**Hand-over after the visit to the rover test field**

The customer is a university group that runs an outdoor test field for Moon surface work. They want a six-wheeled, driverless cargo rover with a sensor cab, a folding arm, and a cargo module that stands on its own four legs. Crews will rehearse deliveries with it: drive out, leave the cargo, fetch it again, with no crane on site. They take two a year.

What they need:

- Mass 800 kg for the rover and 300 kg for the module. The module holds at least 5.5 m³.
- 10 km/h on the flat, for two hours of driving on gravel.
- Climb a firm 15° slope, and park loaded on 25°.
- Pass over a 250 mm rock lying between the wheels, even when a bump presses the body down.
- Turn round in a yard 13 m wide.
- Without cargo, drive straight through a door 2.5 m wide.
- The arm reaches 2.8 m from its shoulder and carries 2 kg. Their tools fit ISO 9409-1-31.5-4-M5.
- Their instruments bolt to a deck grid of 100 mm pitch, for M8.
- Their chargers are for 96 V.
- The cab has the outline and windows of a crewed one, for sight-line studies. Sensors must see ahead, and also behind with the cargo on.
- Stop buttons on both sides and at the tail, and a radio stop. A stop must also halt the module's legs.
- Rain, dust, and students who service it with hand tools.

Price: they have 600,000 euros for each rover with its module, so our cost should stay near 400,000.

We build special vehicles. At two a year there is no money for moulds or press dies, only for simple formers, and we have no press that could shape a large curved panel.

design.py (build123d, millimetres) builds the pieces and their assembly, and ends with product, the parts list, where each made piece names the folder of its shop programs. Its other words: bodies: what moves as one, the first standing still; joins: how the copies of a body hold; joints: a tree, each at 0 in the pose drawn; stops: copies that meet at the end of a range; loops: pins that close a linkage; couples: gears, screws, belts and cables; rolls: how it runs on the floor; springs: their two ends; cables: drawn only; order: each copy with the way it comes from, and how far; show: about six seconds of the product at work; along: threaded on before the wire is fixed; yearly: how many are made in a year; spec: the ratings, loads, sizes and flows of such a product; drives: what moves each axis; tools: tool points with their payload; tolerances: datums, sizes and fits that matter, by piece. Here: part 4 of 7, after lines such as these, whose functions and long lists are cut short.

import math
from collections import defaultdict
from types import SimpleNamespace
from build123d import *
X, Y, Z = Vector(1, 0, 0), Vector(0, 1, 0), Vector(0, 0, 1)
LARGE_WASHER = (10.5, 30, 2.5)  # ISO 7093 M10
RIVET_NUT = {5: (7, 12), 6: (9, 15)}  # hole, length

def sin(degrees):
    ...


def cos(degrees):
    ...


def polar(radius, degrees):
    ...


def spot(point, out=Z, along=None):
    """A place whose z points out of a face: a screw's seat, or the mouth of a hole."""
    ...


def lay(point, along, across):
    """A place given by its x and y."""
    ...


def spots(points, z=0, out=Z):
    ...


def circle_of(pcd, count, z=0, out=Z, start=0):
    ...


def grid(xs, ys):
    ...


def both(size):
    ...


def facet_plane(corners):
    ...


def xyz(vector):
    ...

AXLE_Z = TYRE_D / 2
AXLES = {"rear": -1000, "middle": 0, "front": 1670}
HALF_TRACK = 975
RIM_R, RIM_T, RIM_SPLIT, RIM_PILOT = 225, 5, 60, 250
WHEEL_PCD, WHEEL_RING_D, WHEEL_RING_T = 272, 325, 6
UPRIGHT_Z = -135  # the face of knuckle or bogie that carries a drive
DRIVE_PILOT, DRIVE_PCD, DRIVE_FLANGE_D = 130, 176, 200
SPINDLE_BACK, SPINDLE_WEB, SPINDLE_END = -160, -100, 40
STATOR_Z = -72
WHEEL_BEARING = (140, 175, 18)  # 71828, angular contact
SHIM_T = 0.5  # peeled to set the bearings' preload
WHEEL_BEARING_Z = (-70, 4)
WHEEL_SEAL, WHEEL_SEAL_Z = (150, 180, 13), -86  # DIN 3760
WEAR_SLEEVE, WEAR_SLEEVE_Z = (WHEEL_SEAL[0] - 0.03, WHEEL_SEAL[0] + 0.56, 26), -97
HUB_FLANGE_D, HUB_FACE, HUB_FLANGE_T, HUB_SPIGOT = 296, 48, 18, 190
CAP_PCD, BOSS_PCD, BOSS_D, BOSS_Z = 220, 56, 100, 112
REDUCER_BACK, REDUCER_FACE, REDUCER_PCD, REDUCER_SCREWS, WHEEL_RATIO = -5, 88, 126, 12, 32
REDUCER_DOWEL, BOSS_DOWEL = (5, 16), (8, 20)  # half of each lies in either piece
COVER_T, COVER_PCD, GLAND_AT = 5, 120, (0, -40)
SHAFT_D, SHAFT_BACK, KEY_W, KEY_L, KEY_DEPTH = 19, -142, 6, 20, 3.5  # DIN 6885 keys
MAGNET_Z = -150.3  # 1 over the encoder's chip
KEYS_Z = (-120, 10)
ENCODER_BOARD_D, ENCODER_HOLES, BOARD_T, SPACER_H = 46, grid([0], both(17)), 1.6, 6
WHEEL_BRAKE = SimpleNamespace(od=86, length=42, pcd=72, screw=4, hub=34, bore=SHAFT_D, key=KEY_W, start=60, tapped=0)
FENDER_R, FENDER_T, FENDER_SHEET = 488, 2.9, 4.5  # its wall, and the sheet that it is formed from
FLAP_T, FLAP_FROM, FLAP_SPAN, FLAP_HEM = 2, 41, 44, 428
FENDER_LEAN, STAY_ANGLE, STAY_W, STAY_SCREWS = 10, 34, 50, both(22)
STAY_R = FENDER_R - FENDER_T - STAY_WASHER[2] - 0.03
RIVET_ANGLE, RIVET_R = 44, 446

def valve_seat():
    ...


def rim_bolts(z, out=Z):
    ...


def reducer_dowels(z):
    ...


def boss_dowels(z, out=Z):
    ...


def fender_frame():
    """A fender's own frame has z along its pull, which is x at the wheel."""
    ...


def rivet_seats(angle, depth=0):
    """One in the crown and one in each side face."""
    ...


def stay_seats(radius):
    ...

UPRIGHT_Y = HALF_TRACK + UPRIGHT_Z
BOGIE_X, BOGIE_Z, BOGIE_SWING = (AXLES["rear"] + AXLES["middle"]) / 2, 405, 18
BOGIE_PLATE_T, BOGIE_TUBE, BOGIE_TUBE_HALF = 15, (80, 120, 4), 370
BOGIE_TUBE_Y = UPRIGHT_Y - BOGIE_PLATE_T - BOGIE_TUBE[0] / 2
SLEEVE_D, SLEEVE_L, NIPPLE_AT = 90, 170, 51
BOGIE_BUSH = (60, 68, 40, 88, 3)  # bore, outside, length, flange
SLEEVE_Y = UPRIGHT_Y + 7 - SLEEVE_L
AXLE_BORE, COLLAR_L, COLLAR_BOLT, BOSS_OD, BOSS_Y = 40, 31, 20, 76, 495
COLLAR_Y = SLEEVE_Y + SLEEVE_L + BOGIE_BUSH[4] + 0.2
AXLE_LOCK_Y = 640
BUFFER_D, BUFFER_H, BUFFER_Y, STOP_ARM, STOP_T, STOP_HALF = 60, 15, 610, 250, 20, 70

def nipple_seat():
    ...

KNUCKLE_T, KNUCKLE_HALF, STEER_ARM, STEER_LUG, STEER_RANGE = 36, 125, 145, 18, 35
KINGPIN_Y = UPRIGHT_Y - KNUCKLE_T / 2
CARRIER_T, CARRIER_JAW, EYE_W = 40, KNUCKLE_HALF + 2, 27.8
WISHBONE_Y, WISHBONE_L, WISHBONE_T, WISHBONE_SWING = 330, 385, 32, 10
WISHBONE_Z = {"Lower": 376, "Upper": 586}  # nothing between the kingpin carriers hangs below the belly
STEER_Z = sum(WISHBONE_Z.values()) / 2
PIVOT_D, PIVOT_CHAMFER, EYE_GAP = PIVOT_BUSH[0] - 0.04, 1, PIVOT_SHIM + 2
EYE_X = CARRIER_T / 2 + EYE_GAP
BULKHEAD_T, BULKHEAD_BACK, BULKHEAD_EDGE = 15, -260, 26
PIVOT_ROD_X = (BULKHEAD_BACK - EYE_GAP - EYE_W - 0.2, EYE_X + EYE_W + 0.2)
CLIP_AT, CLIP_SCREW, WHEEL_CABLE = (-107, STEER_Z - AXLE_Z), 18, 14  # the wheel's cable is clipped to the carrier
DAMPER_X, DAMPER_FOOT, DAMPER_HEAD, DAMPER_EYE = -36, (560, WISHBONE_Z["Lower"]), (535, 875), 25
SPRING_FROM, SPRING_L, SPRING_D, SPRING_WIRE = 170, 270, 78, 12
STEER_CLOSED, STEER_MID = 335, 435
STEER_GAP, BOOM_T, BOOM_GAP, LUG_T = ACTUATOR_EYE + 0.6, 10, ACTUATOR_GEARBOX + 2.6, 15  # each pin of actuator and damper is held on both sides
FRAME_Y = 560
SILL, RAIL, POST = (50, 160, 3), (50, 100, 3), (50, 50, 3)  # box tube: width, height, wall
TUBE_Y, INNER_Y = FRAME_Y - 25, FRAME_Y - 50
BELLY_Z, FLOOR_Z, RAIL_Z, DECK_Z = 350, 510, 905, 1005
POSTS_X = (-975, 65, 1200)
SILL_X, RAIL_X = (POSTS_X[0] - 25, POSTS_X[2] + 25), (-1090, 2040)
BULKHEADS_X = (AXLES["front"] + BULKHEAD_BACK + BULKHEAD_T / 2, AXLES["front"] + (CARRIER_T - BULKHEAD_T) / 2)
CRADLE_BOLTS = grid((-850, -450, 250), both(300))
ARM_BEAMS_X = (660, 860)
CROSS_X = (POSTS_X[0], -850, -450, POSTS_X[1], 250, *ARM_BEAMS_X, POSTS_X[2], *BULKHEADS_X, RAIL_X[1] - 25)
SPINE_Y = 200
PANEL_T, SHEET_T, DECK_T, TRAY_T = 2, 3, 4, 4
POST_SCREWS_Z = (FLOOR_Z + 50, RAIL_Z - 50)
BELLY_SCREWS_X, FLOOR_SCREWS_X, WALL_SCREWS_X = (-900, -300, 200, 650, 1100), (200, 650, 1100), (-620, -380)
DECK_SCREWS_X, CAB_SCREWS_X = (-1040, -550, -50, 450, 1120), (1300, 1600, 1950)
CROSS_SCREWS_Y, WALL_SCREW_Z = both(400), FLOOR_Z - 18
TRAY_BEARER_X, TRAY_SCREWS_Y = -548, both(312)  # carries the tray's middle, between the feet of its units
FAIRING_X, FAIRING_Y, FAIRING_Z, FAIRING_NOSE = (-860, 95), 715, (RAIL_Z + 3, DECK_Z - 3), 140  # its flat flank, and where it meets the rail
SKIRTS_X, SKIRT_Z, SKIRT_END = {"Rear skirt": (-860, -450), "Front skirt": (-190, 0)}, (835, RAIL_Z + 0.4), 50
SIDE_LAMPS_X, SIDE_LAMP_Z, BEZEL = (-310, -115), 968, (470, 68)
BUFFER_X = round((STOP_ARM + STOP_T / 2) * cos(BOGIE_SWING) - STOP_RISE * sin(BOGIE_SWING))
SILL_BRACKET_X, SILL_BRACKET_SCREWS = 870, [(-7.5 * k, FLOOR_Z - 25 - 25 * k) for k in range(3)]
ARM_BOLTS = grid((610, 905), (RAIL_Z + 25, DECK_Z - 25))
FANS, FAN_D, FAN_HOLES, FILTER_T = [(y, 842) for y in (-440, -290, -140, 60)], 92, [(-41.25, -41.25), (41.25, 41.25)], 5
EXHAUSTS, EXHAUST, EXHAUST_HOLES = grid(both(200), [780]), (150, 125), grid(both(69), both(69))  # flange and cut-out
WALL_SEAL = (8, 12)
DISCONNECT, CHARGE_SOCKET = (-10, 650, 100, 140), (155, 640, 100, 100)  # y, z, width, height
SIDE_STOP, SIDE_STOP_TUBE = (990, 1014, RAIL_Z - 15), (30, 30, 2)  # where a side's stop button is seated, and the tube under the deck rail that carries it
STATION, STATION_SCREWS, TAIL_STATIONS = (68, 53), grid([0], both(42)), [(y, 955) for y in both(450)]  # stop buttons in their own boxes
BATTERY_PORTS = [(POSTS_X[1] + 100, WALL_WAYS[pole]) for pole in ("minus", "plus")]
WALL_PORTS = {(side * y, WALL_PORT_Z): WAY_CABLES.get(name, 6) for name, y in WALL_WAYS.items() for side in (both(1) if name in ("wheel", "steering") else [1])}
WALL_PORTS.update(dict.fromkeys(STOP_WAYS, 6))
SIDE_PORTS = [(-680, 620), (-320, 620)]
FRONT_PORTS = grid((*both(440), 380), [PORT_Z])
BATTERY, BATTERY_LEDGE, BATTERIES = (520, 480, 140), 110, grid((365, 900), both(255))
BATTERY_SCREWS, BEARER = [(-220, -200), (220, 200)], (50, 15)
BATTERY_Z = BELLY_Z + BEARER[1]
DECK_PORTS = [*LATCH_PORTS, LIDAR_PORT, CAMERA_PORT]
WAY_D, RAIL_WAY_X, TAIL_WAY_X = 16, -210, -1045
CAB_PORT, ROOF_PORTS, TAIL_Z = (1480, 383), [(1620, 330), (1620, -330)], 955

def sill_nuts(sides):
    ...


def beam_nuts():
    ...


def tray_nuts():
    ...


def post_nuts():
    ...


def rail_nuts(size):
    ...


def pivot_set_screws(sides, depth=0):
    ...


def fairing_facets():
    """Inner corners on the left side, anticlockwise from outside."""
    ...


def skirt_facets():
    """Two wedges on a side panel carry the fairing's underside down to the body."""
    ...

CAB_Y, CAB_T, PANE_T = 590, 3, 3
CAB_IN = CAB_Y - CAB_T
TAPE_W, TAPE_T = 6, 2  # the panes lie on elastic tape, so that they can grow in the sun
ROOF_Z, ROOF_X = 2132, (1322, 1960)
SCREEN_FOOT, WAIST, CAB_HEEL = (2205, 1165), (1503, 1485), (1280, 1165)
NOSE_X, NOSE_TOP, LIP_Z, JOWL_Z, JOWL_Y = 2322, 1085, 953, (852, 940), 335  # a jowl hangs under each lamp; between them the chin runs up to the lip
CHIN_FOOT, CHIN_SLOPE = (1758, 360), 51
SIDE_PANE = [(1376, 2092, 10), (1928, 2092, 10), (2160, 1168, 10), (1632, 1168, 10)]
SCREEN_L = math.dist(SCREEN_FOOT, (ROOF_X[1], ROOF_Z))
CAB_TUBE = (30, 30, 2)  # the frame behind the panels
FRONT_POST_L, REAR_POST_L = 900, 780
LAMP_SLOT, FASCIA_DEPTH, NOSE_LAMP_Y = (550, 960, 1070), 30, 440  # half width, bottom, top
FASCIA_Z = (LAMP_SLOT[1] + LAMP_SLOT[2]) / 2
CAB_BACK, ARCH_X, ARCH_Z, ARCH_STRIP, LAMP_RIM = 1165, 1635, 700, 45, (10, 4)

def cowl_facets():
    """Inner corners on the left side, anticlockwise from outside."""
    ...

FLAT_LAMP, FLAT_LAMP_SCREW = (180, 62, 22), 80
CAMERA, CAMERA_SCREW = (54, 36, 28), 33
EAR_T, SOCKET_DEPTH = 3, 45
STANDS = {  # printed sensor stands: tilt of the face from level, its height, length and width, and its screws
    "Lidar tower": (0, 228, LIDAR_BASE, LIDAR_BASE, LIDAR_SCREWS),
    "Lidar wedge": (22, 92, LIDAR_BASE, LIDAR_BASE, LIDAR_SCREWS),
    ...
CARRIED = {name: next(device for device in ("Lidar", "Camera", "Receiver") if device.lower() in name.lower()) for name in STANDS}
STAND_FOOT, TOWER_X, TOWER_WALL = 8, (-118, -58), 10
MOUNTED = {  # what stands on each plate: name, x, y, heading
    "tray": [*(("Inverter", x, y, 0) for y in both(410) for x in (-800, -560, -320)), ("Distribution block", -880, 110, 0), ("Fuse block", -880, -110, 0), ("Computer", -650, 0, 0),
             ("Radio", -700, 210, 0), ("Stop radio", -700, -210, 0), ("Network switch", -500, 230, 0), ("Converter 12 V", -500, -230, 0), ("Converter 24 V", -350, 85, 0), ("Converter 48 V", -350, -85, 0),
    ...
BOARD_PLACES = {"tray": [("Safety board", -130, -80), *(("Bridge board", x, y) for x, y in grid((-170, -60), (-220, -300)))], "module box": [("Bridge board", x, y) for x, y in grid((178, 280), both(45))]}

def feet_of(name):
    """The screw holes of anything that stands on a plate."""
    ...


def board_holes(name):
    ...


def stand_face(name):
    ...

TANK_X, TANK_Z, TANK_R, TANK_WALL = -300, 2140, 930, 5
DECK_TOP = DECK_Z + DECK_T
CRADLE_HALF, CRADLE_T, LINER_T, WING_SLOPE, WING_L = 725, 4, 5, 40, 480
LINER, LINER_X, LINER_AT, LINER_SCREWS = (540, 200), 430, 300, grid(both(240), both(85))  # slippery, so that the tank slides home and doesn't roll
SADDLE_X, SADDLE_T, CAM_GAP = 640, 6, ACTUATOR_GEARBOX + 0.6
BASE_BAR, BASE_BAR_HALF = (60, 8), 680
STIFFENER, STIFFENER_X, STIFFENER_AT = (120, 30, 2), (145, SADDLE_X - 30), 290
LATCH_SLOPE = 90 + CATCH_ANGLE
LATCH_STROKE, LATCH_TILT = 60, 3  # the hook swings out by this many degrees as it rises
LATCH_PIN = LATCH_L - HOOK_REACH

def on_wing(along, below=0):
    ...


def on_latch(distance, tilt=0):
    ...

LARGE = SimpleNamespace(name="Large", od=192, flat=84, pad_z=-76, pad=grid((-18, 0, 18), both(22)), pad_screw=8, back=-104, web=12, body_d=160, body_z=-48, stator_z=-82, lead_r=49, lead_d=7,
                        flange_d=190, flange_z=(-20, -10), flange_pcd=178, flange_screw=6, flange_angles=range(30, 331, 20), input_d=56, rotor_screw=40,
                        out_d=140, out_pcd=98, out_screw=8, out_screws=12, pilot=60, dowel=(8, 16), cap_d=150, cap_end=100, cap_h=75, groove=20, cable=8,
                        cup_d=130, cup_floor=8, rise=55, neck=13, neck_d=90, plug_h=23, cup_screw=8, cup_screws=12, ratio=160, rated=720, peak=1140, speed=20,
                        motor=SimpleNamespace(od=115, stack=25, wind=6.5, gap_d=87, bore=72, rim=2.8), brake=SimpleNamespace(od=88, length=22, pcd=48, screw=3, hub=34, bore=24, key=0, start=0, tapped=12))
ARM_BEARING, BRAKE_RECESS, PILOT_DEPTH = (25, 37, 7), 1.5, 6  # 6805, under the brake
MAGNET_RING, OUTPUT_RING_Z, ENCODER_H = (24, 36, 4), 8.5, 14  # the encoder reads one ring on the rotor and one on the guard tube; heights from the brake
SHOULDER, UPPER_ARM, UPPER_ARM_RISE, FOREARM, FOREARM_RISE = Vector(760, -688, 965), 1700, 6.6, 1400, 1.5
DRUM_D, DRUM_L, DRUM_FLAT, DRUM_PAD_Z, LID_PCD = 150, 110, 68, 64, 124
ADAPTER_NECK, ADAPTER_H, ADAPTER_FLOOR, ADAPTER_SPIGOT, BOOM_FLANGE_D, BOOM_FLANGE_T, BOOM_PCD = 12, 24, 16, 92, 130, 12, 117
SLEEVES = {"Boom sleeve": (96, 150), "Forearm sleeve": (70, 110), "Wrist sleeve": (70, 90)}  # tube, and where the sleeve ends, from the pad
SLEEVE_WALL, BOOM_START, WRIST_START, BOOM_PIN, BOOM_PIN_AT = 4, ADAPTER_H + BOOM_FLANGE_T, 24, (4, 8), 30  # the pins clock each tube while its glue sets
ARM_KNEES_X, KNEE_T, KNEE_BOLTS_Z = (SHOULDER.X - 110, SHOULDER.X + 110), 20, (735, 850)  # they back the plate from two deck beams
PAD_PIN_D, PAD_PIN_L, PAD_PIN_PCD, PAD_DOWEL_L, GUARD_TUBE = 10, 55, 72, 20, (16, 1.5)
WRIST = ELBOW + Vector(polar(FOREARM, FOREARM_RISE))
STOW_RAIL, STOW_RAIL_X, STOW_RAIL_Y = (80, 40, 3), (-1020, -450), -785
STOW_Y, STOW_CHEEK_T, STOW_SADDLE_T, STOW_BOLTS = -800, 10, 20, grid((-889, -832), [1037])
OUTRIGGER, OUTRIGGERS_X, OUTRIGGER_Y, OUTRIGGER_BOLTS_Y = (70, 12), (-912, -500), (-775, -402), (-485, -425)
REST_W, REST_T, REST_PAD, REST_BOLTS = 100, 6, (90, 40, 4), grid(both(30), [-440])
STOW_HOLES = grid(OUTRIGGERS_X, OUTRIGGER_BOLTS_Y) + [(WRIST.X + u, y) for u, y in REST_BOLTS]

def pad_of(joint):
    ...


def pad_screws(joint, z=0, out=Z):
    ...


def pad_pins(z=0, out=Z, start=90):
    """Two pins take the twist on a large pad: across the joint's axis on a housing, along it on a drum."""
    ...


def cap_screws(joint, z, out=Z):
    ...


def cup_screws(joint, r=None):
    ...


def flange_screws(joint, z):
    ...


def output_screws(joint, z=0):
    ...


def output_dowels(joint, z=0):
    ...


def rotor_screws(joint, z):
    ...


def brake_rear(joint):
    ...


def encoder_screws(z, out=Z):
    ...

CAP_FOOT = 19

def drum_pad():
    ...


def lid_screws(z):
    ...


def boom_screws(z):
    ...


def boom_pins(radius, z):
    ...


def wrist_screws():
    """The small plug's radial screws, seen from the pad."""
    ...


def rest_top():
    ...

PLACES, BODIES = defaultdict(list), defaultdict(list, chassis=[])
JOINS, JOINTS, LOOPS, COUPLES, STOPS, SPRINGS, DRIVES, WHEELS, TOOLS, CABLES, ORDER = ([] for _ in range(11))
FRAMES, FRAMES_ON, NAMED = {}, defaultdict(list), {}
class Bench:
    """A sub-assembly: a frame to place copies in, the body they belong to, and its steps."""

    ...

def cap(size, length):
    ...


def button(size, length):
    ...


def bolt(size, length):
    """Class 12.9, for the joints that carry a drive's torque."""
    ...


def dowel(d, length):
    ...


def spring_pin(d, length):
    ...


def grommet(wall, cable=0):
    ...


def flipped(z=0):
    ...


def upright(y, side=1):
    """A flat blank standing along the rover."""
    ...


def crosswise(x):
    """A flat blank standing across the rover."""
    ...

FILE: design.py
def fit_board(bench, name, place, holes):
    over = bench.within(place)
    over.screw("Board spacer", spots(holes))
    over.fit(name, Pos(0, 0, SPACER_H), Z, 40)
    over.screw(cap(3, 12), spots(holes, SPACER_H + BOARD_T))
    FRAMES[name, len(PLACES[name])] = over.within(Pos(0, 0, SPACER_H))


def build_drive(bench, name, lean):
    """A hub drive, its fender bracket and screws, on the upright that bench stands on."""
    wheel, rotor = f"{name} wheel", f"{name} rotor"
    drive = bench.aside()
    FRAMES[wheel] = drive
    spindle = drive.fit("Spindle")
    JOINS.append([drive.unit([("Rotor bearing outer ring", None), ("Rotor bearing inner ring", rotor)], Pos(0, 0, SPINDLE_WEB), -Z, 80)[0], spindle, "press"])
    stator = drive.fit("Wheel motor stator", Pos(0, 0, STATOR_Z), Z, 130, glue=spindle)
    spool = drive.aside(body=rotor)
    shaft = spool.fit("Rotor shaft")
    magnets = spool.fit("Wheel motor rotor", Pos(0, 0, STATOR_Z), Z, 110, glue=shaft)
    spool.fit("Encoder magnet", Pos(0, 0, MAGNET_Z), -Z, 20, glue=spool.fit("Magnet holder", way=-Z, travel=20, glue=shaft))
    seats = [lay((SHAFT_D / 2 - KEY_DEPTH, 0, z), Z, -Y) for z in KEYS_Z]
    spool.fit("Key", seats[1], X, 40, press=shaft)
    drive.add(f"{name} rotor shaft", spool, Z, 200)
    JOINS.append([BODIES[rotor][0], shaft, "press"])
    drive.within(body=rotor).fit("Key", seats[0], [X * 10, -Z * 60], press=shaft)
    brake = drive.unit([("Wheel brake", None), ("Wheel brake hub", rotor)], flipped(SPINDLE_WEB), -Z, 70)
    JOINS.append([brake[1], shaft, "glue"])  # keyed, and kept by retaining compound
    drive.screw(cap(4, 55), circle_of(WHEEL_BRAKE.pcd, 3, SPINDLE_WEB - WHEEL_BRAKE.length, -Z, 60), 80)
    hub = drive.aside(body=wheel)
    shell = hub.fit("Hub")
    rings, (inner, outer) = [("Wheel bearing outer ring", None), ("Wheel bearing inner ring", drive.body)], WHEEL_BEARING_Z
    JOINS.append([hub.unit(rings, Pos(0, 0, inner), -Z, 50)[0], shell, "press"])
    hub.within(body=drive.body).fit("Bearing spacer", Pos(0, 0, inner + WHEEL_BEARING[2]), Z, 120)
    hub.within(body=drive.body).fit("Preload shim", Pos(0, 0, outer - SHIM_T), Z, 60)
    JOINS.append([hub.unit(rings, Pos(0, 0, outer), Z, 60)[0], shell, "press"])
    hub.fit("Hub seal", Pos(0, 0, WHEEL_SEAL_Z), -Z, 30, press=shell)
    drive.fit("Wear sleeve", Pos(0, 0, WEAR_SLEEVE_Z), Z, 150, press=spindle)
    drive.add(f"{name} hub", hub, Z, 150)
    drive.fit("Spindle nut", Pos(0, 0, outer + WHEEL_BEARING[2]), Z, 40)
    drive.pin(spring_pin(*REDUCER_DOWEL), reducer_dowels(SPINDLE_END - REDUCER_DOWEL[1] / 2), spindle)
    gears = drive.unit([("Wheel reducer", None), ("Wheel reducer input", rotor), ("Wheel reducer output", wheel)], way=Z, travel=80)
    drive.screw(bolt(5, 20), circle_of(REDUCER_PCD, REDUCER_SCREWS, SPINDLE_END + 8), 70)
    turning = drive.within(body=wheel)
    turning.pin(spring_pin(*BOSS_DOWEL), boss_dowels(REDUCER_FACE - BOSS_DOWEL[1] / 2), gears[2])
    turning.fit("Hub cap", travel=60)
    turning.screw(cap(6, 30), circle_of(CAP_PCD, 4, HUB_FACE - HUB_FLANGE_T, -Z, 45), 230)
    turning.screw(bolt(8, 35), circle_of(BOSS_PCD, 6, BOSS_Z))
    lid = drive.aside(Pos(0, 0, SPINDLE_BACK))
    lid.fit("Drive cover")  # bedded in liquid gasket
    fit_board(lid, "Encoder board", Location(), ENCODER_HOLES)
    lid.fit("Cable gland", spot((*GLAND_AT, -COVER_T), -Z, -X), -Z, 20)
    drive.add(f"{name} drive cover", lid, -Z, 40)
    drive.screw(cap(4, 12), circle_of(COVER_PCD, 3, SPINDLE_BACK - COVER_T, -Z, 60))
    drive.fit("Fender bracket", Rot(0, 0, 90 + lean), -Z, 260)
    bench.add(f"{name} drive", drive, Z, 300)
    bench.joint(wheel, bench.body, Z if bench.way(Z)[1] > 0 else -Z)
    bench.joint(rotor, bench.body, Z if bench.way(Z)[1] > 0 else -Z)
    COUPLES.append({"follows": rotor, "drive": wheel, "ratio": WHEEL_RATIO, "between": gears[1:], "unit": True})
    DRIVES.append({"joint": wheel, "by": [stator, magnets], "rated": 245, "peak": 600, "speed": 540, "brake": True})


def build_wheel(bench, name, lean):
    wheel = bench.aside(body=f"{name} wheel")
    barrel = wheel.fit("Rim barrel", flipped(RIM_SPLIT))
    wheel.within(flipped(RIM_SPLIT) * valve_seat()).fit("Valve", way=-Z, travel=50, snap=barrel)  # it belongs to the inner tube, which is left out
    tyre = wheel.fit("Tyre", travel=260)
    lip = wheel.fit("Rim lip", Pos(0, 0, RIM_SPLIT), Z, 80)
    JOINS.extend([[tyre, barrel, "press"], [tyre, lip, "press"]])  # the tube's air holds the beads on their seats
    wheel.fit("Clamp ring", Pos(0, 0, RIM_SPLIT + RIM_T), Z, 80)
    wheel.screw(bolt(8, 20), rim_bolts(RIM_SPLIT - RIM_T, -Z), 200)
    bench.add(f"{name} wheel", wheel, Z, 260)
    bench.within(body=wheel.body).fit("Wheel ring", Pos(0, 0, RIM_SPLIT + RIM_T), Z, 80)
    bench.within(body=wheel.body).screw(cap(12, 40), circle_of(WHEEL_PCD, 4, RIM_SPLIT + RIM_T + WHEEL_RING_T), 90)
    WHEELS.append([wheel.body, tyre])
    guard = bench.aside(Rot(0, 0, 90 + lean))
    guard.fit("Fender", Rot(0 if lean > 0 else 180, 0, 0) * Location(fender_frame()))
    for way in (1, -1):
        guard.fit("Flap", Rot(90 - 90 * way, 0, 0) * Rot(0, 0, FLAP_FROM + FLAP_SPAN / 2), (*polar(-1, way * RIVET_ANGLE), 0), 400)
        guard.screw("Rivet", rivet_seats(way * RIVET_ANGLE))
    over = bench.within(Rot(0, 0, 90 + lean))
    over.screw("Stay washer", stay_seats(STAY_R), 10)
    over.add(f"{name} fender", guard, [over.local(Z * 100), Z * 300])
    over.screw(button(5, 12), stay_seats(FENDER_R))


def wheel_place(axle, side):
    """y up, z outward."""
    return spot((AXLES[axle], side * HALF_TRACK, AXLE_Z), Y * side, X * -side)


def fender_lean(axle, side):
    return FENDER_LEAN * side * (1 if axle == "rear" else -1)


def fit_rivet_nuts(bench, tube, seats, size=5):
    name, number = tube.rsplit("-", 1)
    wall = Bench(PLACES[name][int(number) - 1], bench.body, bench.steps)
    JOINS.extend([nut, tube, "crimp"] for nut in wall.screw(f"Rivet nut M{size}", seats))


def fit_facet(bench, name, corners, side, weld, end=1, x=0):
    """The same flat plate serves left and right, and with end and x fore and aft."""
    plane, flip = facet_plane(corners), lambda v: Vector(end * v.X, side * v.Y, v.Z)
    place = lay(flip(plane.origin + plane.z_dir * (PANEL_T / 2 + 0.02)) + X * x, flip(plane.x_dir), flip(plane.y_dir))
    return bench.fit(name, place, flip(plane.z_dir), 60, weld=weld)


def fit_skin(bench, facets, side, host, y):
    """Each facet is welded to those before it that share an edge, and to the host if it has an edge at y."""
    copies = {}
    for name, corners in facets.items():
        seams = [copy for other, copy in copies.items() if sum(math.dist(a, b) < 0.01 for a in corners for b in facets[other]) > 1]
        copies[name] = fit_facet(bench, name, corners, side, seams + [host] * (sum(p[1] == y for p in corners) > 1))
    return copies


def build_frame(rover):
    low, high = BELLY_Z + SILL[1] / 2, RAIL_Z + RAIL[1] / 2
    frame = rover
    beams = [frame.fit("Floor beam", lay((POSTS_X[0], 0, low), Y, -X))]
    sills = {side: frame.fit("Sill", Pos(0, side * TUBE_Y, low), Y * side, weld=beams) for side in (1, -1)}
    beams += [frame.fit("Floor beam", lay((x, 0, low), Y, -X), weld=list(sills.values())) for x in POSTS_X[1:]]
    bearer = frame.fit("Tray bearer", lay((TRAY_BEARER_X, 0, FLOOR_Z - POST[1] / 2), Y, -X), weld=list(sills.values()))
    for x, _ in BATTERIES[::2]:
        for u, v in BATTERY_SCREWS:
            frame.fit("Battery bearer", spot((x + u, 0, BELLY_Z), Z, Y * v), -Z, weld=list(sills.values()))
    posts = {side: [] for side in (1, -1)}
    for side in (1, -1):
        NAMED["boss", side] = frame.fit("Axle boss", spot((BOGIE_X, side * BOSS_Y, BOGIE_Z), Y * side, X), Y * side, 250, weld=sills[side])
        for x in both(BUFFER_X):
            frame.fit("Stop plate", lay((BOGIE_X + x, 0, FLOOR_Z + STOP_T / 2), X, Y * side), weld=sills[side])
        for x, facing in zip(POSTS_X, (-1, 1, 1)):
            posts[side].append(frame.fit("Post", spot((x, side * TUBE_Y, (FLOOR_Z + RAIL_Z) / 2), X * facing, Z * (facing * -side)), weld=sills[side]))
    spines = [frame.fit("Rear spine", Pos(SILL_X[1], y, low), X, weld=beams[2]) for y in both(SPINE_Y)]
    heads = [frame.fit("Bulkhead", crosswise(BULKHEADS_X[0]), X, weld=spines)]
    spines = [frame.fit("Front spine", Pos(BULKHEADS_X[0] + BULKHEAD_T / 2, y, low), X, weld=heads) for y in both(SPINE_Y)]
    heads.append(frame.fit("Bulkhead", crosswise(BULKHEADS_X[1]), X, weld=spines))
    rails = {side: frame.fit("Deck rail", Pos(0, side * TUBE_Y, high), weld=posts[side]) for side in (1, -1)}
    cross = [frame.fit("Deck beam", lay((x, 0, high), Y, -X), weld=[*rails.values(), *(h for h, at in zip(heads, BULKHEADS_X) if at == x)]) for x in CROSS_X]
    for x, y in CRADLE_BOLTS:
        frame.fit("Long crush sleeve", Pos(x, y, high), weld=cross[CROSS_X.index(x)])
    for x, knee in zip(ARM_BEAMS_X, ARM_KNEES_X):
        frame.fit("Arm knee", lay((knee, 0, 0), -Y, Z), -Z, 60, weld=[rails[-1], cross[CROSS_X.index(x)]])
    fairings = []
    for side in (1, -1):
        for x, z in ARM_BOLTS:
            frame.fit("Short crush sleeve", spot((x, side * TUBE_Y, z), Y), Y * side, weld=rails[side])
        for name, way in (("Plain damper lug", -1), ("Tapped damper lug", 1)):
            frame.fit(name, lay((AXLES["front"] + DAMPER_X + way * ((DAMPER_EYE + LUG_T) / 2 + 0.3), side * DAMPER_HEAD[0], DAMPER_HEAD[1]), Y, Z), Y * side, weld=rails[side])
        x, y, z = SIDE_STOP
        frame.fit("Button plate", lay((x, side * (y - DECK_T / 2), z), X, Z), Y * side, 60, weld=frame.fit("Button arm", lay((x, 0, z), Y * side, Z), -Z, 60, weld=rails[side]))
        fairings.append(fit_skin(frame, fairing_facets(), side, rails[side], FRAME_Y)["Tail flank"])
    frame.fit("Tail plate", lay((RAIL_X[0] - DECK_T / 2, 0, 0), -Y, Z), -X, weld=[*fairings, *rails.values()])
    fit_rivet_nuts(frame, bearer, tray_nuts())
    for side, beam in zip((1, -1), beams):
        fit_rivet_nuts(frame, beam, beam_nuts())
        fit_rivet_nuts(frame, sills[side], sill_nuts([side]))
        for post in posts[side]:
            fit_rivet_nuts(frame, post, post_nuts())
        for size in RIVET_NUT:
            fit_rivet_nuts(frame, rails[side], rail_nuts(size), size)
        for x in (RAIL_WAY_X, TAIL_WAY_X):
            frame.fit("Cable bush", spot((x, side * INNER_Y, high), Y * -side), Y * -side, 60, press=rails[side])
    frame.fit("Cable bush", spot((CROSS_X[0] + RAIL[0] / 2, 0, high), X), X, 60, press=cross[0])
    front = cross[CROSS_X.index(POSTS_X[1])]
    frame.fit("Blanking plug", spot((POSTS_X[1] + RAIL[0] / 2, 0, high), X), X, 20, press=front)
    for x, beam in ((SILL_X[0], cross[0]), (POSTS_X[1] + 25 - WALL_SEAL[0], front)):
        frame.fit("Wall seal", Pos(x, 0, RAIL_Z - WALL_SEAL[1]), -Z, 30, glue=beam)


def cross_bolt(bench, seat):
    bench.screw(cap(10, 90), [seat], 100)
    bench.screw("Lock nut M10", [seat * flipped(-BOSS_OD)], 25)


def build_bogie(rover, name, side):
    pivot = rover.within(spot((BOGIE_X, 0, BOGIE_Z), Y * side, X))
    for x in both(BUFFER_X):
        NAMED["buffer", side, x > 0] = rover.fit("Rubber buffer", spot((BOGIE_X + x, side * BUFFER_Y, FLOOR_Z), -Z), -Z, 30)
    cross_bolt(pivot, spot((BOSS_OD / 2, 0, AXLE_LOCK_Y), X))
    bogie = rover.aside(body=f"{name} bogie")
    beam = bogie.fit("Bogie plate", lay((BOGIE_X, side * (UPRIGHT_Y - BOGIE_PLATE_T / 2), BOGIE_Z), X, Z))
    tube = bogie.fit("Bogie tube", Pos(BOGIE_X, side * BOGIE_TUBE_Y, BOGIE_Z), Y * -side, weld=beam)
    arms = {x > 0: bogie.fit("Stop arm", lay((BOGIE_X + x, 0, BOGIE_Z), Y * side, Z), Y * -side, weld=tube) for x in both(STOP_ARM)}
    along = bogie.within(spot((BOGIE_X, 0, BOGIE_Z), Y * side, X))
    sleeve = along.fit("Bogie sleeve", Pos(0, 0, SLEEVE_Y), weld=[beam, tube])
    along.screw("Grease nipple", [Pos(0, 0, SLEEVE_Y) * nipple_seat()], 20)
    along.fit("Bogie bush", flipped(SLEEVE_Y), -Z, 60, press=sleeve)
    along.fit("Bogie bush", Pos(0, 0, SLEEVE_Y + SLEEVE_L), Z, 60, press=sleeve)
    for axle in ("rear", "middle"):
        mount = bogie.within(wheel_place(axle, side))
        build_drive(mount, f"{name} {axle}", fender_lean(axle, side))
        mount.screw(cap(10, 35), circle_of(DRIVE_PCD, 6, UPRIGHT_Z - BOGIE_PLATE_T, -Z), 50)
    pivot.fit("V-ring", flipped(SLEEVE_Y - BOGIE_BUSH[4]), Z, 260, press=NAMED["boss", side])
    pivot.add(f"{name} bogie", bogie, Z, 300)
    pivot.fit("V-ring", Pos(0, 0, SLEEVE_Y + SLEEVE_L + BOGIE_BUSH[4]), Z, 60, press=pivot.fit("Axle collar", Pos(0, 0, COLLAR_Y), Z, 60))
    pivot.fit("Axle plug", Pos(0, 0, COLLAR_Y + COLLAR_L), Z, 20, press="Bogie axle-1")
    cross_bolt(pivot, spot((0, side * BOSS_OD / 2, COLLAR_Y + COLLAR_BOLT), Y * side))
    rover.joint(bogie.body, "chassis", Y, (BOGIE_X, side * BOGIE_TUBE_Y, BOGIE_Z), range=[-BOGIE_SWING, BOGIE_SWING])
    STOPS.extend({"joint": bogie.body, "at": angle, "between": [arms[angle < 0], NAMED["buffer", side, angle < 0]]} for angle in both(BOGIE_SWING))
    for axle in ("rear", "middle"):
        build_wheel(rover.within(wheel_place(axle, side), bogie.body), f"{name} {axle}", fender_lean(axle, side))


def clevis_pin(bench, name, seat):
    """A shoulder screw through both cheeks; its nut seats on the shoulder."""
    bench.screw(name, [seat], 100)
    bench.screw("Lock nut M10", [seat * flipped()], 25)


def build_front(rover, name, side):
    axle = rover.within(Pos(AXLES["front"], 0, 0))
    carrier, knuckle, pivot_y = f"{name} carrier", f"{name} steering", side * (WISHBONE_Y + WISHBONE_L)
    for level, z in WISHBONE_Z.items():
        arm = axle.aside(body=f"{name} {level.lower()} wishbone")
        link = arm.fit(f"{level} wishbone", lay((0, side * WISHBONE_Y, z), X, Y * side))
        eyes = [(EYE_X, side * WISHBONE_Y, z, X), (BULKHEAD_BACK - EYE_GAP, side * WISHBONE_Y, z, -X), (EYE_X, pivot_y, z, X), (-EYE_X, pivot_y, z, -X)]
        for *point, out in eyes:
            arm.fit("Pivot bush", spot(point, -out), [out * -31, Z * 50], press=link)
        for *point, out in eyes[2:]:
            arm.within(body=carrier).fit("Pivot sleeve", spot(Vector(point) - out * EYE_GAP, out), [out * -35, Z * 50])
        axle.add(arm.body, arm, Y * side, 400)
        for *point, out in eyes[:2]:
            axle.fit("Pivot shim", spot(Vector(point) - out * EYE_GAP, out), Z, 60)
        axle.fit("Pivot rod", spot((PIVOT_ROD_X[0], side * WISHBONE_Y, z), X), X, 360)
        ends = [spot((x, side * WISHBONE_Y, z), out) for x, out in zip(PIVOT_ROD_X, (-X, X))]
        axle.screw("Large washer", ends, 20)
        axle.screw(cap(10, 20), [end * Pos(0, 0, LARGE_WASHER[2]) for end in ends], 30)
    for x in BULKHEADS_X:
        rover.within(crosswise(x)).screw("Set screw", pivot_set_screws([side], BULKHEAD_EDGE - PIVOT_D / 2 - 12), 20)
    upright_group = axle.aside(body=carrier)
    yoke = upright_group.fit("Kingpin carrier", lay((0, side * KINGPIN_Y, AXLE_Z), Y * side, Z))
    for z in both((BOOM_GAP + BOOM_T) / 2):
        upright_group.fit("Steering boom", lay((0, side * KINGPIN_Y, STEER_Z + z), X, Y * side), -X, weld=yoke)
    for out in (Z, -Z):
        upright_group.fit("Kingpin bush", spot(Vector(0, side * KINGPIN_Y, AXLE_Z) + out * CARRIER_JAW, -out), [out * -35, X * 50], press=yoke)
    clip = upright_group.within(spot((CARRIER_T / 2, side * (KINGPIN_Y + CLIP_AT[0]), STEER_Z - CLIP_SCREW), X, Y))
    clip.fit("Cable clip", travel=30)
    clip.screw(button(5, 12), [Pos(0, 0, 2)])
    stub = axle.aside(body=knuckle)
    stub.fit("Knuckle", lay((0, side * KINGPIN_Y, AXLE_Z), X, Z))
    mount = Bench(wheel_place("front", side), knuckle, stub.steps)
    build_drive(mount, f"{name} front", fender_lean("front", side))
    mount.screw(cap(10, 55), circle_of(DRIVE_PCD, 6, UPRIGHT_Z - KNUCKLE_T, -Z), 60)
    upright_group.add(knuckle, stub, Y * side, 120)
    steered = upright_group.within(body=knuckle)
    steered.screw("Kingpin", [spot(Vector(0, side * KINGPIN_Y, AXLE_Z) + out * KNUCKLE_HALF, out) for out in (Z, -Z)], 70)
    case, rod = f"{name} steering actuator", f"{name} steering rod"
    tail, head = (-STEER_ARM, side * (KINGPIN_Y - STEER_MID), STEER_Z), (-STEER_ARM, side * KINGPIN_Y, STEER_Z)
    parts = [upright_group.place("Steering actuator", spot(tail, Y * side, X), case), upright_group.place("Steering actuator rod", spot(head, Y * side, X), rod)]
    upright_group.step(parts, -X, 300)
    clevis_pin(upright_group, "Long clevis pin", spot(Vector(tail) - Z * (BOOM_GAP / 2 + BOOM_T + 0.2)))
    clevis_pin(steered, "Clevis pin", spot(Vector(head) - Z * (STEER_GAP / 2 + STEER_LUG + 0.2)))
    axle.add(carrier, upright_group, Y * side, 600)
    axle.within(body=carrier).screw(bolt(12, 120), [spot((PIVOT_ROD_X[1], pivot_y, z), X) for z in WISHBONE_Z.values()], 130)
    for z in WISHBONE_Z.values():
        axle.within(body=carrier).screw("Lock nut M12", [spot((-PIVOT_ROD_X[1], pivot_y, z), -X)], 20, Z * math.copysign(300, z - STEER_Z))
    foot, top = (Vector(DAMPER_X, side * y, z) for y, z in (DAMPER_FOOT, DAMPER_HEAD))
    lower, upper, can, stem = (f"{name} {part}" for part in ("lower wishbone", "upper wishbone", "damper", "damper rod"))
    lean = (top - foot).normalized()
    strut = [axle.place("Damper body", spot(foot, lean, X.cross(lean)), can), axle.place("Damper rod", spot(top, lean, X.cross(lean)), stem),
             axle.place("Damper spring", spot(foot + lean * SPRING_FROM, lean), can)]
    axle.joint(lower, "chassis", X * side, (0, side * WISHBONE_Y, WISHBONE_Z["Lower"]), range=[-WISHBONE_SWING, WISHBONE_SWING])
    axle.joint(upper, "chassis", X * side, (0, side * WISHBONE_Y, WISHBONE_Z["Upper"]))
    axle.joint(carrier, lower, X * side, (0, pivot_y, WISHBONE_Z["Lower"]))
    axle.joint(can, lower, X * side, foot)
    axle.joint(stem, can, lean, top, "slide", range=[-40, 40])
    axle.joint(knuckle, carrier, Z, (0, side * KINGPIN_Y, AXLE_Z), range=[-STEER_RANGE, STEER_RANGE])
    axle.joint(case, carrier, Z, tail)
    axle.joint(rod, case, Y * side, head, "slide", range=[STEER_CLOSED - STEER_MID, STEER_MID - STEER_CLOSED])
    LOOPS.extend([{"between": [upper, carrier], "at": axle.point((0, pivot_y, WISHBONE_Z["Upper"])), "axis": [1, 0, 0]}, {"between": [stem, "chassis"], "at": axle.point(top), "axis": [1, 0, 0]},
                  {"between": [rod, knuckle], "at": axle.point(head), "axis": [0, 0, 1]}])
    STOPS.extend({"joint": lower, "at": angle, "between": strut[:2]} for angle in both(WISHBONE_SWING))
    SPRINGS.append({"copy": strut[2], "from": [can, axle.point(foot + lean * SPRING_FROM)], "to": [stem, axle.point(foot + lean * (SPRING_FROM + SPRING_L))]})
    DRIVES.append({"joint": knuckle, "by": parts, "rated": 415, "peak": 500, "speed": 21, "brake": True})
    # the damper stands in the lower wishbone; the upper one is threaded over it
    upper_step = next(k for k, step in enumerate(axle.steps) if step["put"] == ["@" + upper])
    axle.steps.insert(upper_step, {"put": strut, "path": [xyz(Y * (-side * 70)), xyz(-Z * 700)]})
    axle.within(body=lower).screw(bolt(12, 120), [spot((EYE_X + EYE_W, foot.Y, foot.Z), X)], 130)
    axle.screw(cap(12, 55), [spot(top - X * (DAMPER_EYE / 2 + LUG_T + 0.3), -X)], 70)
    build_wheel(rover.within(wheel_place("front", side), knuckle), f"{name} front", fender_lean("front", side))


def fit_mounted(bench, host):
    """Screws on all that stands on a plate, whose upper face is z = 0 of the bench."""
    for name, x, y, turn in MOUNTED[host]:
        here = bench.within(Pos(x, y, 0) * Rot(0, 0, turn))
        if name == "Work lamp":
            here.unit([(name, None), ("Work lamp lens", None)])
            here.screw(cap(5, 12), spots(feet_of(name), -DECK_T, -Z), 60, here.local(-X * 900))
        else:
            here.fit(name, way=-X if name == "Lidar tower" else Z, travel=150)
            foot = STAND_FOOT if name in STANDS else EAR_T
            here.screw(cap(4, 12 if name in STANDS else 8), spots(feet_of(name), foot))
        FRAMES[name, len(PLACES[name])] = here
        FRAMES_ON[host].append((name, len(PLACES[name])))
        if name in CARRIED:
            face = here.within(stand_face(name))
            face.unit([("Lidar", None), ("Lidar window", None)] if CARRIED[name] == "Lidar" else [(CARRIED[name], None)], travel=100)
            face.screw("Tapping screw", spots(STANDS[name][4], EAR_T))
    for name, x, y in BOARD_PLACES.get(host, []):
        fit_board(bench, name, Pos(x, y, 0), board_holes(name))


def weld_skirts(bench, panel, side):
    facets = skirt_facets()
    for name, ends in SKIRTS_X.items():
        skirt = fit_facet(bench, name, facets[name], side, panel)
        for end, x in zip((-1, 1), ends):
            fit_facet(bench, "Skirt end", facets["Skirt end"], side, [panel, skirt], end, x)


def fit_panel(rover, name, place, thickness, screws, out=1, ports=(), cable=0, skirted=0):
    """A screwed panel; out is the side of the blank that the heads are on. With a cable's size, its grommets seal; skirted is the side of a side panel."""
    panel = rover.within(place)
    if skirted:
        weldment = rover.aside()
        copy = weldment.fit(name, place)
        weld_skirts(weldment, copy, skirted)
        panel.add(f"skirted {copy}", weldment, Z * out, 200)
    else:
        copy = panel.fit(name, way=Z * out, travel=100)
    panel.screw(button(5, 12), spots(screws, out * thickness / 2, Z * out))
    for port in ports:
        panel.fit(grommet(thickness, cable), spot((*port, 0), Z * out), Z * out, 30, snap=copy)
    return panel


def fit_station(bench, place, parts=("Stop station", "Stop station button")):
    station = bench.within(place)
    station.unit([(name, None) for name in parts], travel=60)
    station.screw(cap(4, 8), spots(STATION_SCREWS, EAR_T))
    FRAMES[parts[0], len(PLACES[parts[0]])] = station


def fit_flat_lamp(bench, place):
    lamp = bench.within(place)
    lamp.unit([("Flat lamp", None), ("Flat lamp lens", None)], travel=60)
    lamp.screw("Tapping screw", spots(grid(both(FLAT_LAMP_SCREW), [0]), EAR_T))


def fit_camera(bench, place):
    camera = bench.within(place)
    camera.fit("Camera", travel=60)
    camera.screw("Tapping screw", spots(grid(both(CAMERA_SCREW), [0]), EAR_T))


def build_body(rover):
    fit_panel(rover, "Belly", Pos(0, 0, BELLY_Z - SHEET_T / 2), SHEET_T, grid(BELLY_SCREWS_X, both(TUBE_Y)), -1)
    for x, y in BATTERIES:  # each lifts out through the open bay
        rover.fit("Battery", Pos(x, y, BATTERY_Z), [Z * 175, Y * 1500])
        rover.screw(cap(8, 25), spots([(x + u, y + v) for u, v in BATTERY_SCREWS], BELLY_Z, -Z))
    tray = rover.aside(Pos(0, 0, FLOOR_Z + TRAY_T))
    tray.fit("Wall seal", Pos(POSTS_X[1] + 25 - WALL_SEAL[0], 0, 0), glue=tray.fit("Tray", Pos(0, 0, -TRAY_T / 2)))
    fit_mounted(tray, "tray")
    rover.add("tray", tray, [Z * 8, -X * 1250])
    rover.screw(button(5, 12), spots(grid(POSTS_X[:2], CROSS_SCREWS_Y), FLOOR_Z + TRAY_T), 20, Vector(120, 0, 700))
    rover.screw(button(5, 12), spots(grid([TRAY_BEARER_X], TRAY_SCREWS_Y), FLOOR_Z + TRAY_T))
    fit_panel(rover, "Bay floor", Pos(0, 0, FLOOR_Z + PANEL_T / 2), PANEL_T, grid(FLOOR_SCREWS_X, both(TUBE_Y)), ports=BATTERY_PORTS)
    fit_panel(rover, "Deck", Pos(0, 0, DECK_Z + DECK_T / 2), DECK_T, grid(DECK_SCREWS_X, both(TUBE_Y)), ports=DECK_PORTS, cable=6)
    fit_mounted(rover.within(Pos(0, 0, DECK_TOP)), "deck")
    tail = rover.within(lay((RAIL_X[0] - DECK_T, 0, 0), -Y, Z))
    fit_mounted(tail, "tail")
    fit_camera(tail, Pos(0, TAIL_Z, 0))
    for point in TAIL_STATIONS:
        fit_station(tail, Pos(*point, 0) * Rot(0, 0, 90))
    for side in (1, -1):
        rover.fit("Lamp bezel", lay((sum(SIDE_LAMPS_X) / 2, side * (FAIRING_Y + 1.5 * PANEL_T + 0.02), SIDE_LAMP_Z), X, Z), Y * side, 30)
        for x in SIDE_LAMPS_X:
            fit_flat_lamp(rover, spot((x, side * (FAIRING_Y + 2 * PANEL_T + 0.02), SIDE_LAMP_Z), Y * side, X))
        bracket = rover.within(Pos(SILL_BRACKET_X, 0, 0) * upright(FRAME_Y + 3, side))
        bracket.fit("Sill bracket", way=Z * -side)
        bracket.screw(button(5, 16), spots(SILL_BRACKET_SCREWS, -3 * side, Z * -side))

def close_body(rover):
    wall_screws = grid(both(TUBE_Y), POST_SCREWS_Z)
    service = rover.aside(crosswise(POSTS_X[1] + 25 + DECK_T / 2))
    wall = service.fit("Service wall")
    for y, z in FANS:
        service.fit("Fan filter", Pos(y, z, -DECK_T / 2 - FILTER_T), -Z)
        service.fit("Fan", Pos(y, z, -DECK_T / 2 - FILTER_T - 25), -Z)
        service.screw(cap(4, 35), spots([(y + u, z + v) for u, v in FAN_HOLES], -DECK_T / 2 - FILTER_T - 25, -Z))
    for name, (y, z, _, height) in (("Service disconnect", DISCONNECT), ("Charge socket", CHARGE_SOCKET)):
        service.fit(name, Pos(y, z, DECK_T / 2))
        service.screw(button(4, 8), spots([(y, z + v) for v in both(height / 2 - 9)], DECK_T / 2 + EAR_T))
    for port, d in WALL_PORTS.items():
        service.fit(grommet(DECK_T, d), Pos(*port, 0), Z, 30, snap=wall)
    rover.add("service wall", service, [X * 100, Y * 1300])
    rover.within(service.frame).screw(button(5, 12), spots(wall_screws, DECK_T / 2))
    hatch = fit_panel(rover, "Rear wall", crosswise(SILL_X[0] - PANEL_T / 2), PANEL_T, wall_screws, -1)
    for point in EXHAUSTS:
        outlet = hatch.within(spot((*point, -PANEL_T / 2), -Z, X))
        outlet.fit("Exhaust filter", travel=40)
        outlet.screw("Tapping screw", spots(EXHAUST_HOLES, EAR_T))
    fit_panel(rover, "Front wall", crosswise(SILL_X[1] + PANEL_T / 2), PANEL_T, wall_screws, 1, FRONT_PORTS)
    for side in (1, -1):
        fit_panel(rover, "Side panel", upright(FRAME_Y + PANEL_T / 2, side), PANEL_T, grid(POSTS_X[:2], POST_SCREWS_Z) + grid(WALL_SCREWS_X, [WALL_SCREW_Z]), -side, SIDE_PORTS, WHEEL_CABLE, side)


def fit_pane(cab, name, seat, out, frame, way, turn):
    """seat lies on the inner face of the frame; the taped pane is swung up against it."""
    glazing = cab.aside()
    pane = glazing.fit(f"{name} pane", Pos(-out * (TAPE_T + PANE_T / 2)) * seat)
    glazing.fit(f"{name} tape", Pos(-out * (TAPE_T / 2)) * seat, out, 30, glue=[pane, frame])
    cab.add(f"taped {pane}", glazing, way)
    cab.steps[-1]["turn"] = turn


def build_cab(rover):
    cab = rover.aside()
    floor = cab.fit("Cab floor", Pos(0, 0, DECK_Z + DECK_T / 2))
    sides = {side: cab.fit("Cab side", upright(CAB_Y - CAB_T / 2, side), Y * side, weld=floor) for side in (1, -1)}
    walls, half = list(sides.values()), CAB_TUBE[0] / 2
    foot, rear = Vector(SCREEN_FOOT[0], 0, SCREEN_FOOT[1]), Vector(ROOF_X[0], 0, ROOF_Z)
    slope, fall = (Vector(ROOF_X[1], 0, ROOF_Z) - foot).normalized(), (Vector(WAIST[0], 0, WAIST[1]) - rear).normalized()
    out = Y.cross(slope)
    for side in (1, -1):
        inside = Y * (side * (CAB_IN - half))
        cab.fit("Cab front post", lay(foot + slope * (SCREEN_L / 2) - out * (half + 4) + inside, slope, Y), Y * -side, 100, weld=sides[side])
        cab.fit("Cab rear post", lay(rear + fall * (REAR_POST_L / 2 + 55) + fall.cross(Y) * (half + 3) + inside, fall, Y), Y * -side, 100, weld=sides[side])
    bars = [cab.fit("Cab cross tube", lay((x, 0, z), Y, -X), way, 300, weld=walls) for x, z, way in ((ROOF_X[0] + 32, ROOF_Z - half, Z), (WAIST[0] - 38, WAIST[1] - 115, -X))]
    rise, drop = Vector(cos(CHIN_SLOPE), 0, sin(CHIN_SLOPE)), (Vector(NOSE_X, 0, NOSE_TOP) - foot).normalized()
    chin = cab.fit("Chin", lay(Vector(CHIN_FOOT[0], 0, CHIN_FOOT[1]) + rise.cross(Y) * (CAB_T / 2), Y, rise), Y.cross(rise), 60, weld=walls)
    hood = cab.fit("Hood", lay(foot + drop.cross(Y) * (CAB_T / 2), Y, drop), drop.cross(Y), 60, weld=walls)
    skins = [fit_skin(cab, cowl_facets(), side, sides[side], CAB_Y) for side in (1, -1)]
    for side, skin in zip((1, -1), skins):
        cab.fit("Arch strip", upright(CAB_Y + CAB_T / 2, side), Y * side, 30, weld=sides[side])
        JOINS.extend([skin[name], other, "weld"] for name, other in (("Temple", hood), ("Jowl", chin), ("Jowl end", chin)))
    cab.fit("Lip", Pos(0, 0, LIP_Z - PANEL_T / 2), X, 100, weld=[chin, *(skin["Jowl end"] for skin in skins)])
    nose = cab.fit("Nose", crosswise(NOSE_X + CAB_T / 2), X, 60, weld=[hood, *(skin["Jowl"] for skin in skins)])
    cab.fit("Lamp rim", crosswise(NOSE_X + CAB_T + LAMP_RIM[1] / 2), X, 30, weld=nose)
    screen = cab.fit("Screen frame", lay(foot + out * (CAB_T / 2), Y, slope), out, weld=walls)
    roof = cab.fit("Roof", Pos(0, 0, ROOF_Z + DECK_T / 2), weld=[*walls, bars[0], screen])
    cab.fit("Fascia", way=[-X * 150, Z * 60, -X * 1150], glue=nose)
    fit_pane(cab, "Screen", lay(foot, Y, slope), out, screen, [Vector(-100, 0, 260), -X * 1300], {"at": xyz(foot), "axis": xyz(Y), "angle": -40})
    for side in (1, -1):
        turn = {"at": [0, side * (CAB_IN - TAPE_T - PANE_T), min(corner[1] for corner in SIDE_PANE)], "axis": xyz(X), "angle": 55 * side}
        fit_pane(cab, "Side", upright(CAB_IN, side), Y * side, sides[side], [Vector(-100, -side * 100, 250), -X * 1300], turn)
        cab.fit("Edge trim", Pos(CAB_BACK, side * (CAB_Y - CAB_T / 2), RAIL_Z), -X, 30, glue=sides[side])
    back = NOSE_X - FASCIA_DEPTH
    for y in both(NOSE_LAMP_Y):
        fit_flat_lamp(cab, spot((back, y, FASCIA_Z), X, Y))
    fit_camera(cab, spot((back, 0, FASCIA_Z), X, Y))
    for port in ROOF_PORTS:
        cab.fit(grommet(DECK_T), Pos(*port, ROOF_Z + DECK_T / 2), Z, 30, snap=roof)
    cab.fit(grommet(DECK_T), Pos(*CAB_PORT, DECK_Z + DECK_T / 2), Z, 30, snap=floor)
    fit_mounted(cab.within(Pos(0, 0, ROOF_Z + DECK_T)), "roof")
    fit_mounted(cab.within(Pos(0, 0, DECK_TOP)), "cab floor")
    rover.add("cab", cab, [Z * 8, X * 1000])
    for side in (1, -1):
        rover.screw(button(6, 16), spots(grid(CAB_SCREWS_X, [side * TUBE_Y]), DECK_TOP), 40, Vector(-1200, -side * 300, 900))


def build_cradle(rover):
    cradle = rover.aside(Pos(TANK_X, 0, 0))
    bars = [cradle.fit("Cradle bar", Pos(0, CRADLE_BOLTS[0][1], DECK_TOP))]
    ribs = [cradle.fit("Saddle", crosswise(-SADDLE_X), weld=bars)]
    bars.append(cradle.fit("Cradle bar", Pos(0, CRADLE_BOLTS[1][1], DECK_TOP), -Z, weld=ribs))
    cams = [cradle.fit("Cam plate", crosswise(x), weld=bars) for x in both((CAM_GAP + SADDLE_T) / 2)]
    ribs += [*cams, cradle.fit("Saddle", crosswise(SADDLE_X), weld=bars)]
    shell = cradle.fit("Cradle", weld=ribs)
    wings = [(way, Vector(0, side * cos(WING_SLOPE), sin(WING_SLOPE)), Vector(0, -side * sin(WING_SLOPE), cos(WING_SLOPE)), side) for side in (1, -1) for way in (1, -1)]
    for way, slope, normal, side in wings:
        y, z = on_wing(STIFFENER_AT, CRADLE_T + STIFFENER[1] / 2)
        cradle.fit("Wing stiffener", lay((way * sum(STIFFENER_X) / 2, side * y, z), X, slope), Y * side, 300, weld=shell)
    for way, slope, normal, side in wings:
        y, z = on_wing(LINER_AT, -LINER_T / 2)
        liner = cradle.within(spot((way * LINER_X, side * y, z), normal, X))
        liner.fit("Liner")
        liner.screw("Liner screw", spots(LINER_SCREWS, LINER_T / 2 - 0.52))
        liner.screw("Lock nut M4", spots(LINER_SCREWS, -LINER_T / 2 - CRADLE_T, -Z), 15)
    rover.add("cradle", cradle)
    rover.screw(cap(10, 130), spots(CRADLE_BOLTS, DECK_TOP + BASE_BAR[1]), 140)
    rover.screw("Lock nut M10", spots(CRADLE_BOLTS, RAIL_Z, -Z), 30)


def build_latch(rover, name, side):
    cradle, case, rod = rover.within(Pos(TANK_X, 0, 0)), f"{name} latch tilt", f"{name} latch"
    along, outward = Vector(0, side * cos(LATCH_SLOPE), sin(LATCH_SLOPE)), Vector(0, side * sin(LATCH_SLOPE), -cos(LATCH_SLOPE))
    pivot, head, opened = (Vector(0, side * y, z) for y, z in (on_latch(0), on_latch(LATCH_PIN), on_latch(LATCH_PIN + LATCH_STROKE, LATCH_TILT)))
    latch = cradle.aside(body=rod)
    parts = [latch.place("Latch actuator", spot(pivot, along, outward), case), latch.place("Latch actuator rod", spot(head, along, outward))]
    latch.step(parts)
    latch.fit("Hook", lay(head, outward, along), along, 60)
    cradle.add(rod, latch, [outward * 20 + along * 5, Y * (side * 500)])
    for body, point in (("chassis", pivot), (rod, head)):
        clevis_pin(cradle.within(body=body), "Clevis pin", spot(point - X * (CAM_GAP / 2 + SADDLE_T + 0.2), X))
    cradle.joint(case, "chassis", X * -side, pivot)
    cradle.joint(rod, case, along, head, "slide", range=[0, LATCH_STROKE])
    LOOPS.append({"type": "slot", "between": ["chassis", rod], "at": cradle.point(head), "axis": xyz(X), "along": xyz((opened - head).normalized())})
    DRIVES.append({"joint": rod, "by": parts, "rated": 6000, "peak": 6000, "speed": 5, "brake": False})  # its screw locks itself
    FRAMES[rod] = cradle.within(spot(pivot, along, outward), case)


def build_arm_joint(bench, joint, name, axis, limits, clock=0):
    """A joint module whose housing belongs to the bench's body; its output, the body of that name, stands turned by clock."""
    size, rotor, recess, rear = joint.name, f"{name} rotor", joint.back + BRAKE_RECESS, brake_rear(joint)
    FRAMES[name] = bench
    spinning, output = bench.within(body=rotor), bench.within(Rot(0, 0, clock), name)
    housing = bench.fit(f"{size} housing")
    stator = bench.fit(f"{size} motor stator", Pos(0, 0, joint.stator_z), Z, 100, glue=housing)
    core = spinning.aside()
    sleeve = core.fit(f"{size} rotor sleeve")
    magnets = core.fit(f"{size} motor rotor", Pos(0, 0, joint.stator_z), Z, 50, glue=sleeve)
    core.fit("Guard bush", Pos(0, 0, rear - MAGNET_RING[2]), -Z, 20, press=sleeve)
    gears = [core.place(f"{size} reducer", body=bench.body), core.place(f"{size} reducer input"), core.place(f"{size} reducer output", Rot(0, 0, clock), name)]
    core.step(gears, Z, 40)
    core.screw(bolt(3, joint.rotor_screw), rotor_screws(joint, joint.stator_z - 4), 60)
    bench.add(f"{name} core", core, Z, 140)
    bench.screw(bolt(joint.flange_screw, 20 if joint is LARGE else 14), flange_screws(joint, joint.flange_z[1]))
    rings = bench.unit([("Arm bearing outer ring", None), ("Arm bearing inner ring", rotor)], Pos(0, 0, recess), -Z, 50)
    hub = bench.unit([(f"{size} brake", None), (f"{size} brake hub", rotor)], flipped(recess), -Z, 40)[1]
    JOINS.extend([[rings[0], housing, "press"], [rings[1], sleeve, "glue"], [hub, sleeve, "glue"]])
    bench.screw(bolt(3, 30), circle_of(joint.brake.pcd, 3, rear, -Z))
    spinning.fit("Magnet ring", flipped(rear - 0.5), -Z, 20, glue=sleeve)
    bench.fit("Joint encoder", flipped(rear), -Z, 30)
    liner = output.aside()
    tube = liner.fit(f"{size} guard tube", way=-Z, travel=30, glue=liner.fit(f"{size} tube flange", glue=gears[2]))
    output.add(f"{name} guard", liner, Z, 160)
    output.fit("Output ring", flipped(rear - OUTPUT_RING_Z), -Z, 20, glue=tube)
    bench.fit("Joint board", flipped(rear - ENCODER_H), -Z, 30)
    bench.screw(cap(3, 25), encoder_screws(rear - ENCODER_H - BOARD_T, -Z), 50)
    bench.fit(f"{size} cap", way=-Z, travel=80)
    bench.screw(cap(3, 25), cap_screws(joint, joint.back - CAP_FOOT, -Z), 90)
    output.pin(spring_pin(*joint.dowel), output_dowels(joint, -joint.dowel[1] / 2), gears[2])
    NAMED[name] = housing
    bench.joint(name, bench.body, axis, range=limits)
    bench.joint(rotor, bench.body, axis)
    COUPLES.append({"follows": rotor, "drive": name, "ratio": -joint.ratio, "between": gears[1:], "unit": True})
    DRIVES.append({"joint": name, "by": [stator, magnets], "rated": joint.rated, "peak": joint.peak, "speed": joint.speed, "brake": True})
    return output


def fit_on_output(output, joint, name, depth=70):
    copy = output.fit(name, travel=30)
    output.screw(bolt(joint.out_screw, 20 if joint is LARGE else 12), output_screws(joint, joint.cup_floor), depth)
    return copy


def fit_plug(pad, joint, housing):
    """pad is the bench of a housing's pad."""
    if joint is LARGE:
        pad.pin(dowel(PAD_PIN_D, PAD_DOWEL_L), pad_pins(-PAD_DOWEL_L / 2), housing)
    plug = pad.within(flipped(joint.rise))
    plug.fit(f"{joint.name} plug", way=-Z, travel=40)
    plug.screw(bolt(joint.pad_screw, 50 if joint is LARGE else 25), pad_screws(joint, joint.rise - joint.neck - joint.plug_h, -Z), 60)


def fit_adapter(pad, base, start):
    pad.pin(dowel(PAD_PIN_D, PAD_DOWEL_L), pad_pins(-PAD_DOWEL_L / 2, start=start), base)
    pad.fit("Boom adapter", travel=40)
    pad.screw(bolt(LARGE.pad_screw, 30), pad_screws(LARGE, ADAPTER_FLOOR), 60)


def bolt_boom(end):
    """The screws of a sleeve's flange come in along the boom, half from above and half from below."""
    for way in (1, -1):
        end.screw(bolt(6, 25), [seat for seat in boom_screws(BOOM_START) if seat.position.Y * way > 0], 30, Y * (100 * way))


def next_joint(output, joint, name, *motion):
    """The next module stands by its pad on a plug in this output's cup."""
    fit_on_output(output, joint, f"{joint.name} cup")
    module = output.aside(flipped(joint.rise) * pad_of(joint).inverse())
    following = build_arm_joint(module, joint, name, *motion)
    fit_plug(module.within(pad_of(joint)), joint, NAMED[name])
    output.add(name, module, Z, 60)
    output.screw(bolt(joint.cup_screw, 20 if joint is LARGE else 12), cup_screws(joint), 30)
    return Bench(following.frame, name, output.steps)


def fit_boom(output, boom, sleeves, length, joint, name, *motion):
    """Drum and boom on an output, the next module on the boom's end, a large one with its output turned back. The boom is glued into its sleeves on the bench, and bolted in as one."""
    drum = fit_on_output(output, LARGE, "Boom drum", 140)
    output.fit("Drum lid", travel=30)
    output.screw(button(4, 12), lid_screws(DRUM_L + 4))
    FRAMES[boom] = root = output.within(drum_pad())
    fit_adapter(root, drum, 0)
    start, r = BOOM_START if joint is LARGE else WRIST_START, SLEEVES[sleeves[0]][0] / 2
    far = spot((0, 0, BOOM_START + length + start), -Z, X * (-1 if joint is LARGE else 1))
    spar = root.aside()
    tube = spar.fit(boom, Pos(0, 0, BOOM_START))
    for end, sleeve, seat in ((spar, sleeves[0], BOOM_START), (spar.within(far), sleeves[1], start)):
        end.pin(dowel(*BOOM_PIN), boom_pins(r + SLEEVE_WALL - BOOM_PIN[1], seat + BOOM_PIN_AT), end.fit(sleeve, way=-Z, travel=160, glue=tube))
    root.add(boom, spar, Z, 30)
    bolt_boom(root)
    module = root.aside(far * pad_of(joint).inverse())
    following = build_arm_joint(module, joint, name, *motion)
    if joint is LARGE:
        fit_adapter(module.within(pad_of(joint)), NAMED[name], 90)
    else:
        fit_plug(module.within(pad_of(joint)), joint, NAMED[name])
    root.add(name, module, Z, 60)
    if joint is LARGE:
        bolt_boom(root.within(far))
    else:
        root.within(far).screw(bolt(4, 16), wrist_screws(), 30)
    return Bench(following.frame, name, output.steps)


def build_stow(rover):
    """The folded arm travels with its elbow in a saddle and its wrist on a pad."""
    stow, half = rover.aside(), STOW_SADDLE_T / 2 + STOW_CHEEK_T
    rail = stow.fit("Stow rail", Pos(0, STOW_RAIL_Y, DECK_TOP - STOW_RAIL[1] / 2))
    for x in OUTRIGGERS_X:
        stow.fit("Stow outrigger", Pos(x, 0, DECK_TOP + OUTRIGGER[1] / 2), travel=30, weld=rail)
    for y in both(half - STOW_CHEEK_T / 2):
        stow.fit("Stow cheek", upright(STOW_Y + y), travel=120, weld=rail)
    stow.fit("Stow saddle", upright(STOW_Y), travel=120)
    stow.screw(cap(10, 55), [spot((x, STOW_Y - half, z), -Y) for x, z in STOW_BOLTS], 60)
    stow.screw("Lock nut M10", [spot((x, STOW_Y + half, z), Y) for x, z in STOW_BOLTS], 25)
    rover.add("elbow stow", stow, Z, 150)
    rest = rover.fit("Wrist rest", Pos(WRIST.X, 0, 0), travel=150)
    rover.fit("Rest pad", Pos(WRIST.X, SHOULDER.Y, rest_top()), travel=20, glue=rest)
    rover.screw(cap(8, 30), spots(STOW_HOLES[:4], DECK_TOP + OUTRIGGER[1]))
    rover.screw(cap(8, 25), spots(STOW_HOLES[4:], DECK_TOP + REST_T))
    rover.screw("Lock nut M8", spots(STOW_HOLES[:4], DECK_Z, -Z), 150, -X * 1200)
    rover.screw("Lock nut M8", spots(STOW_HOLES[4:], DECK_Z, -Z), 150, -Y * 700)
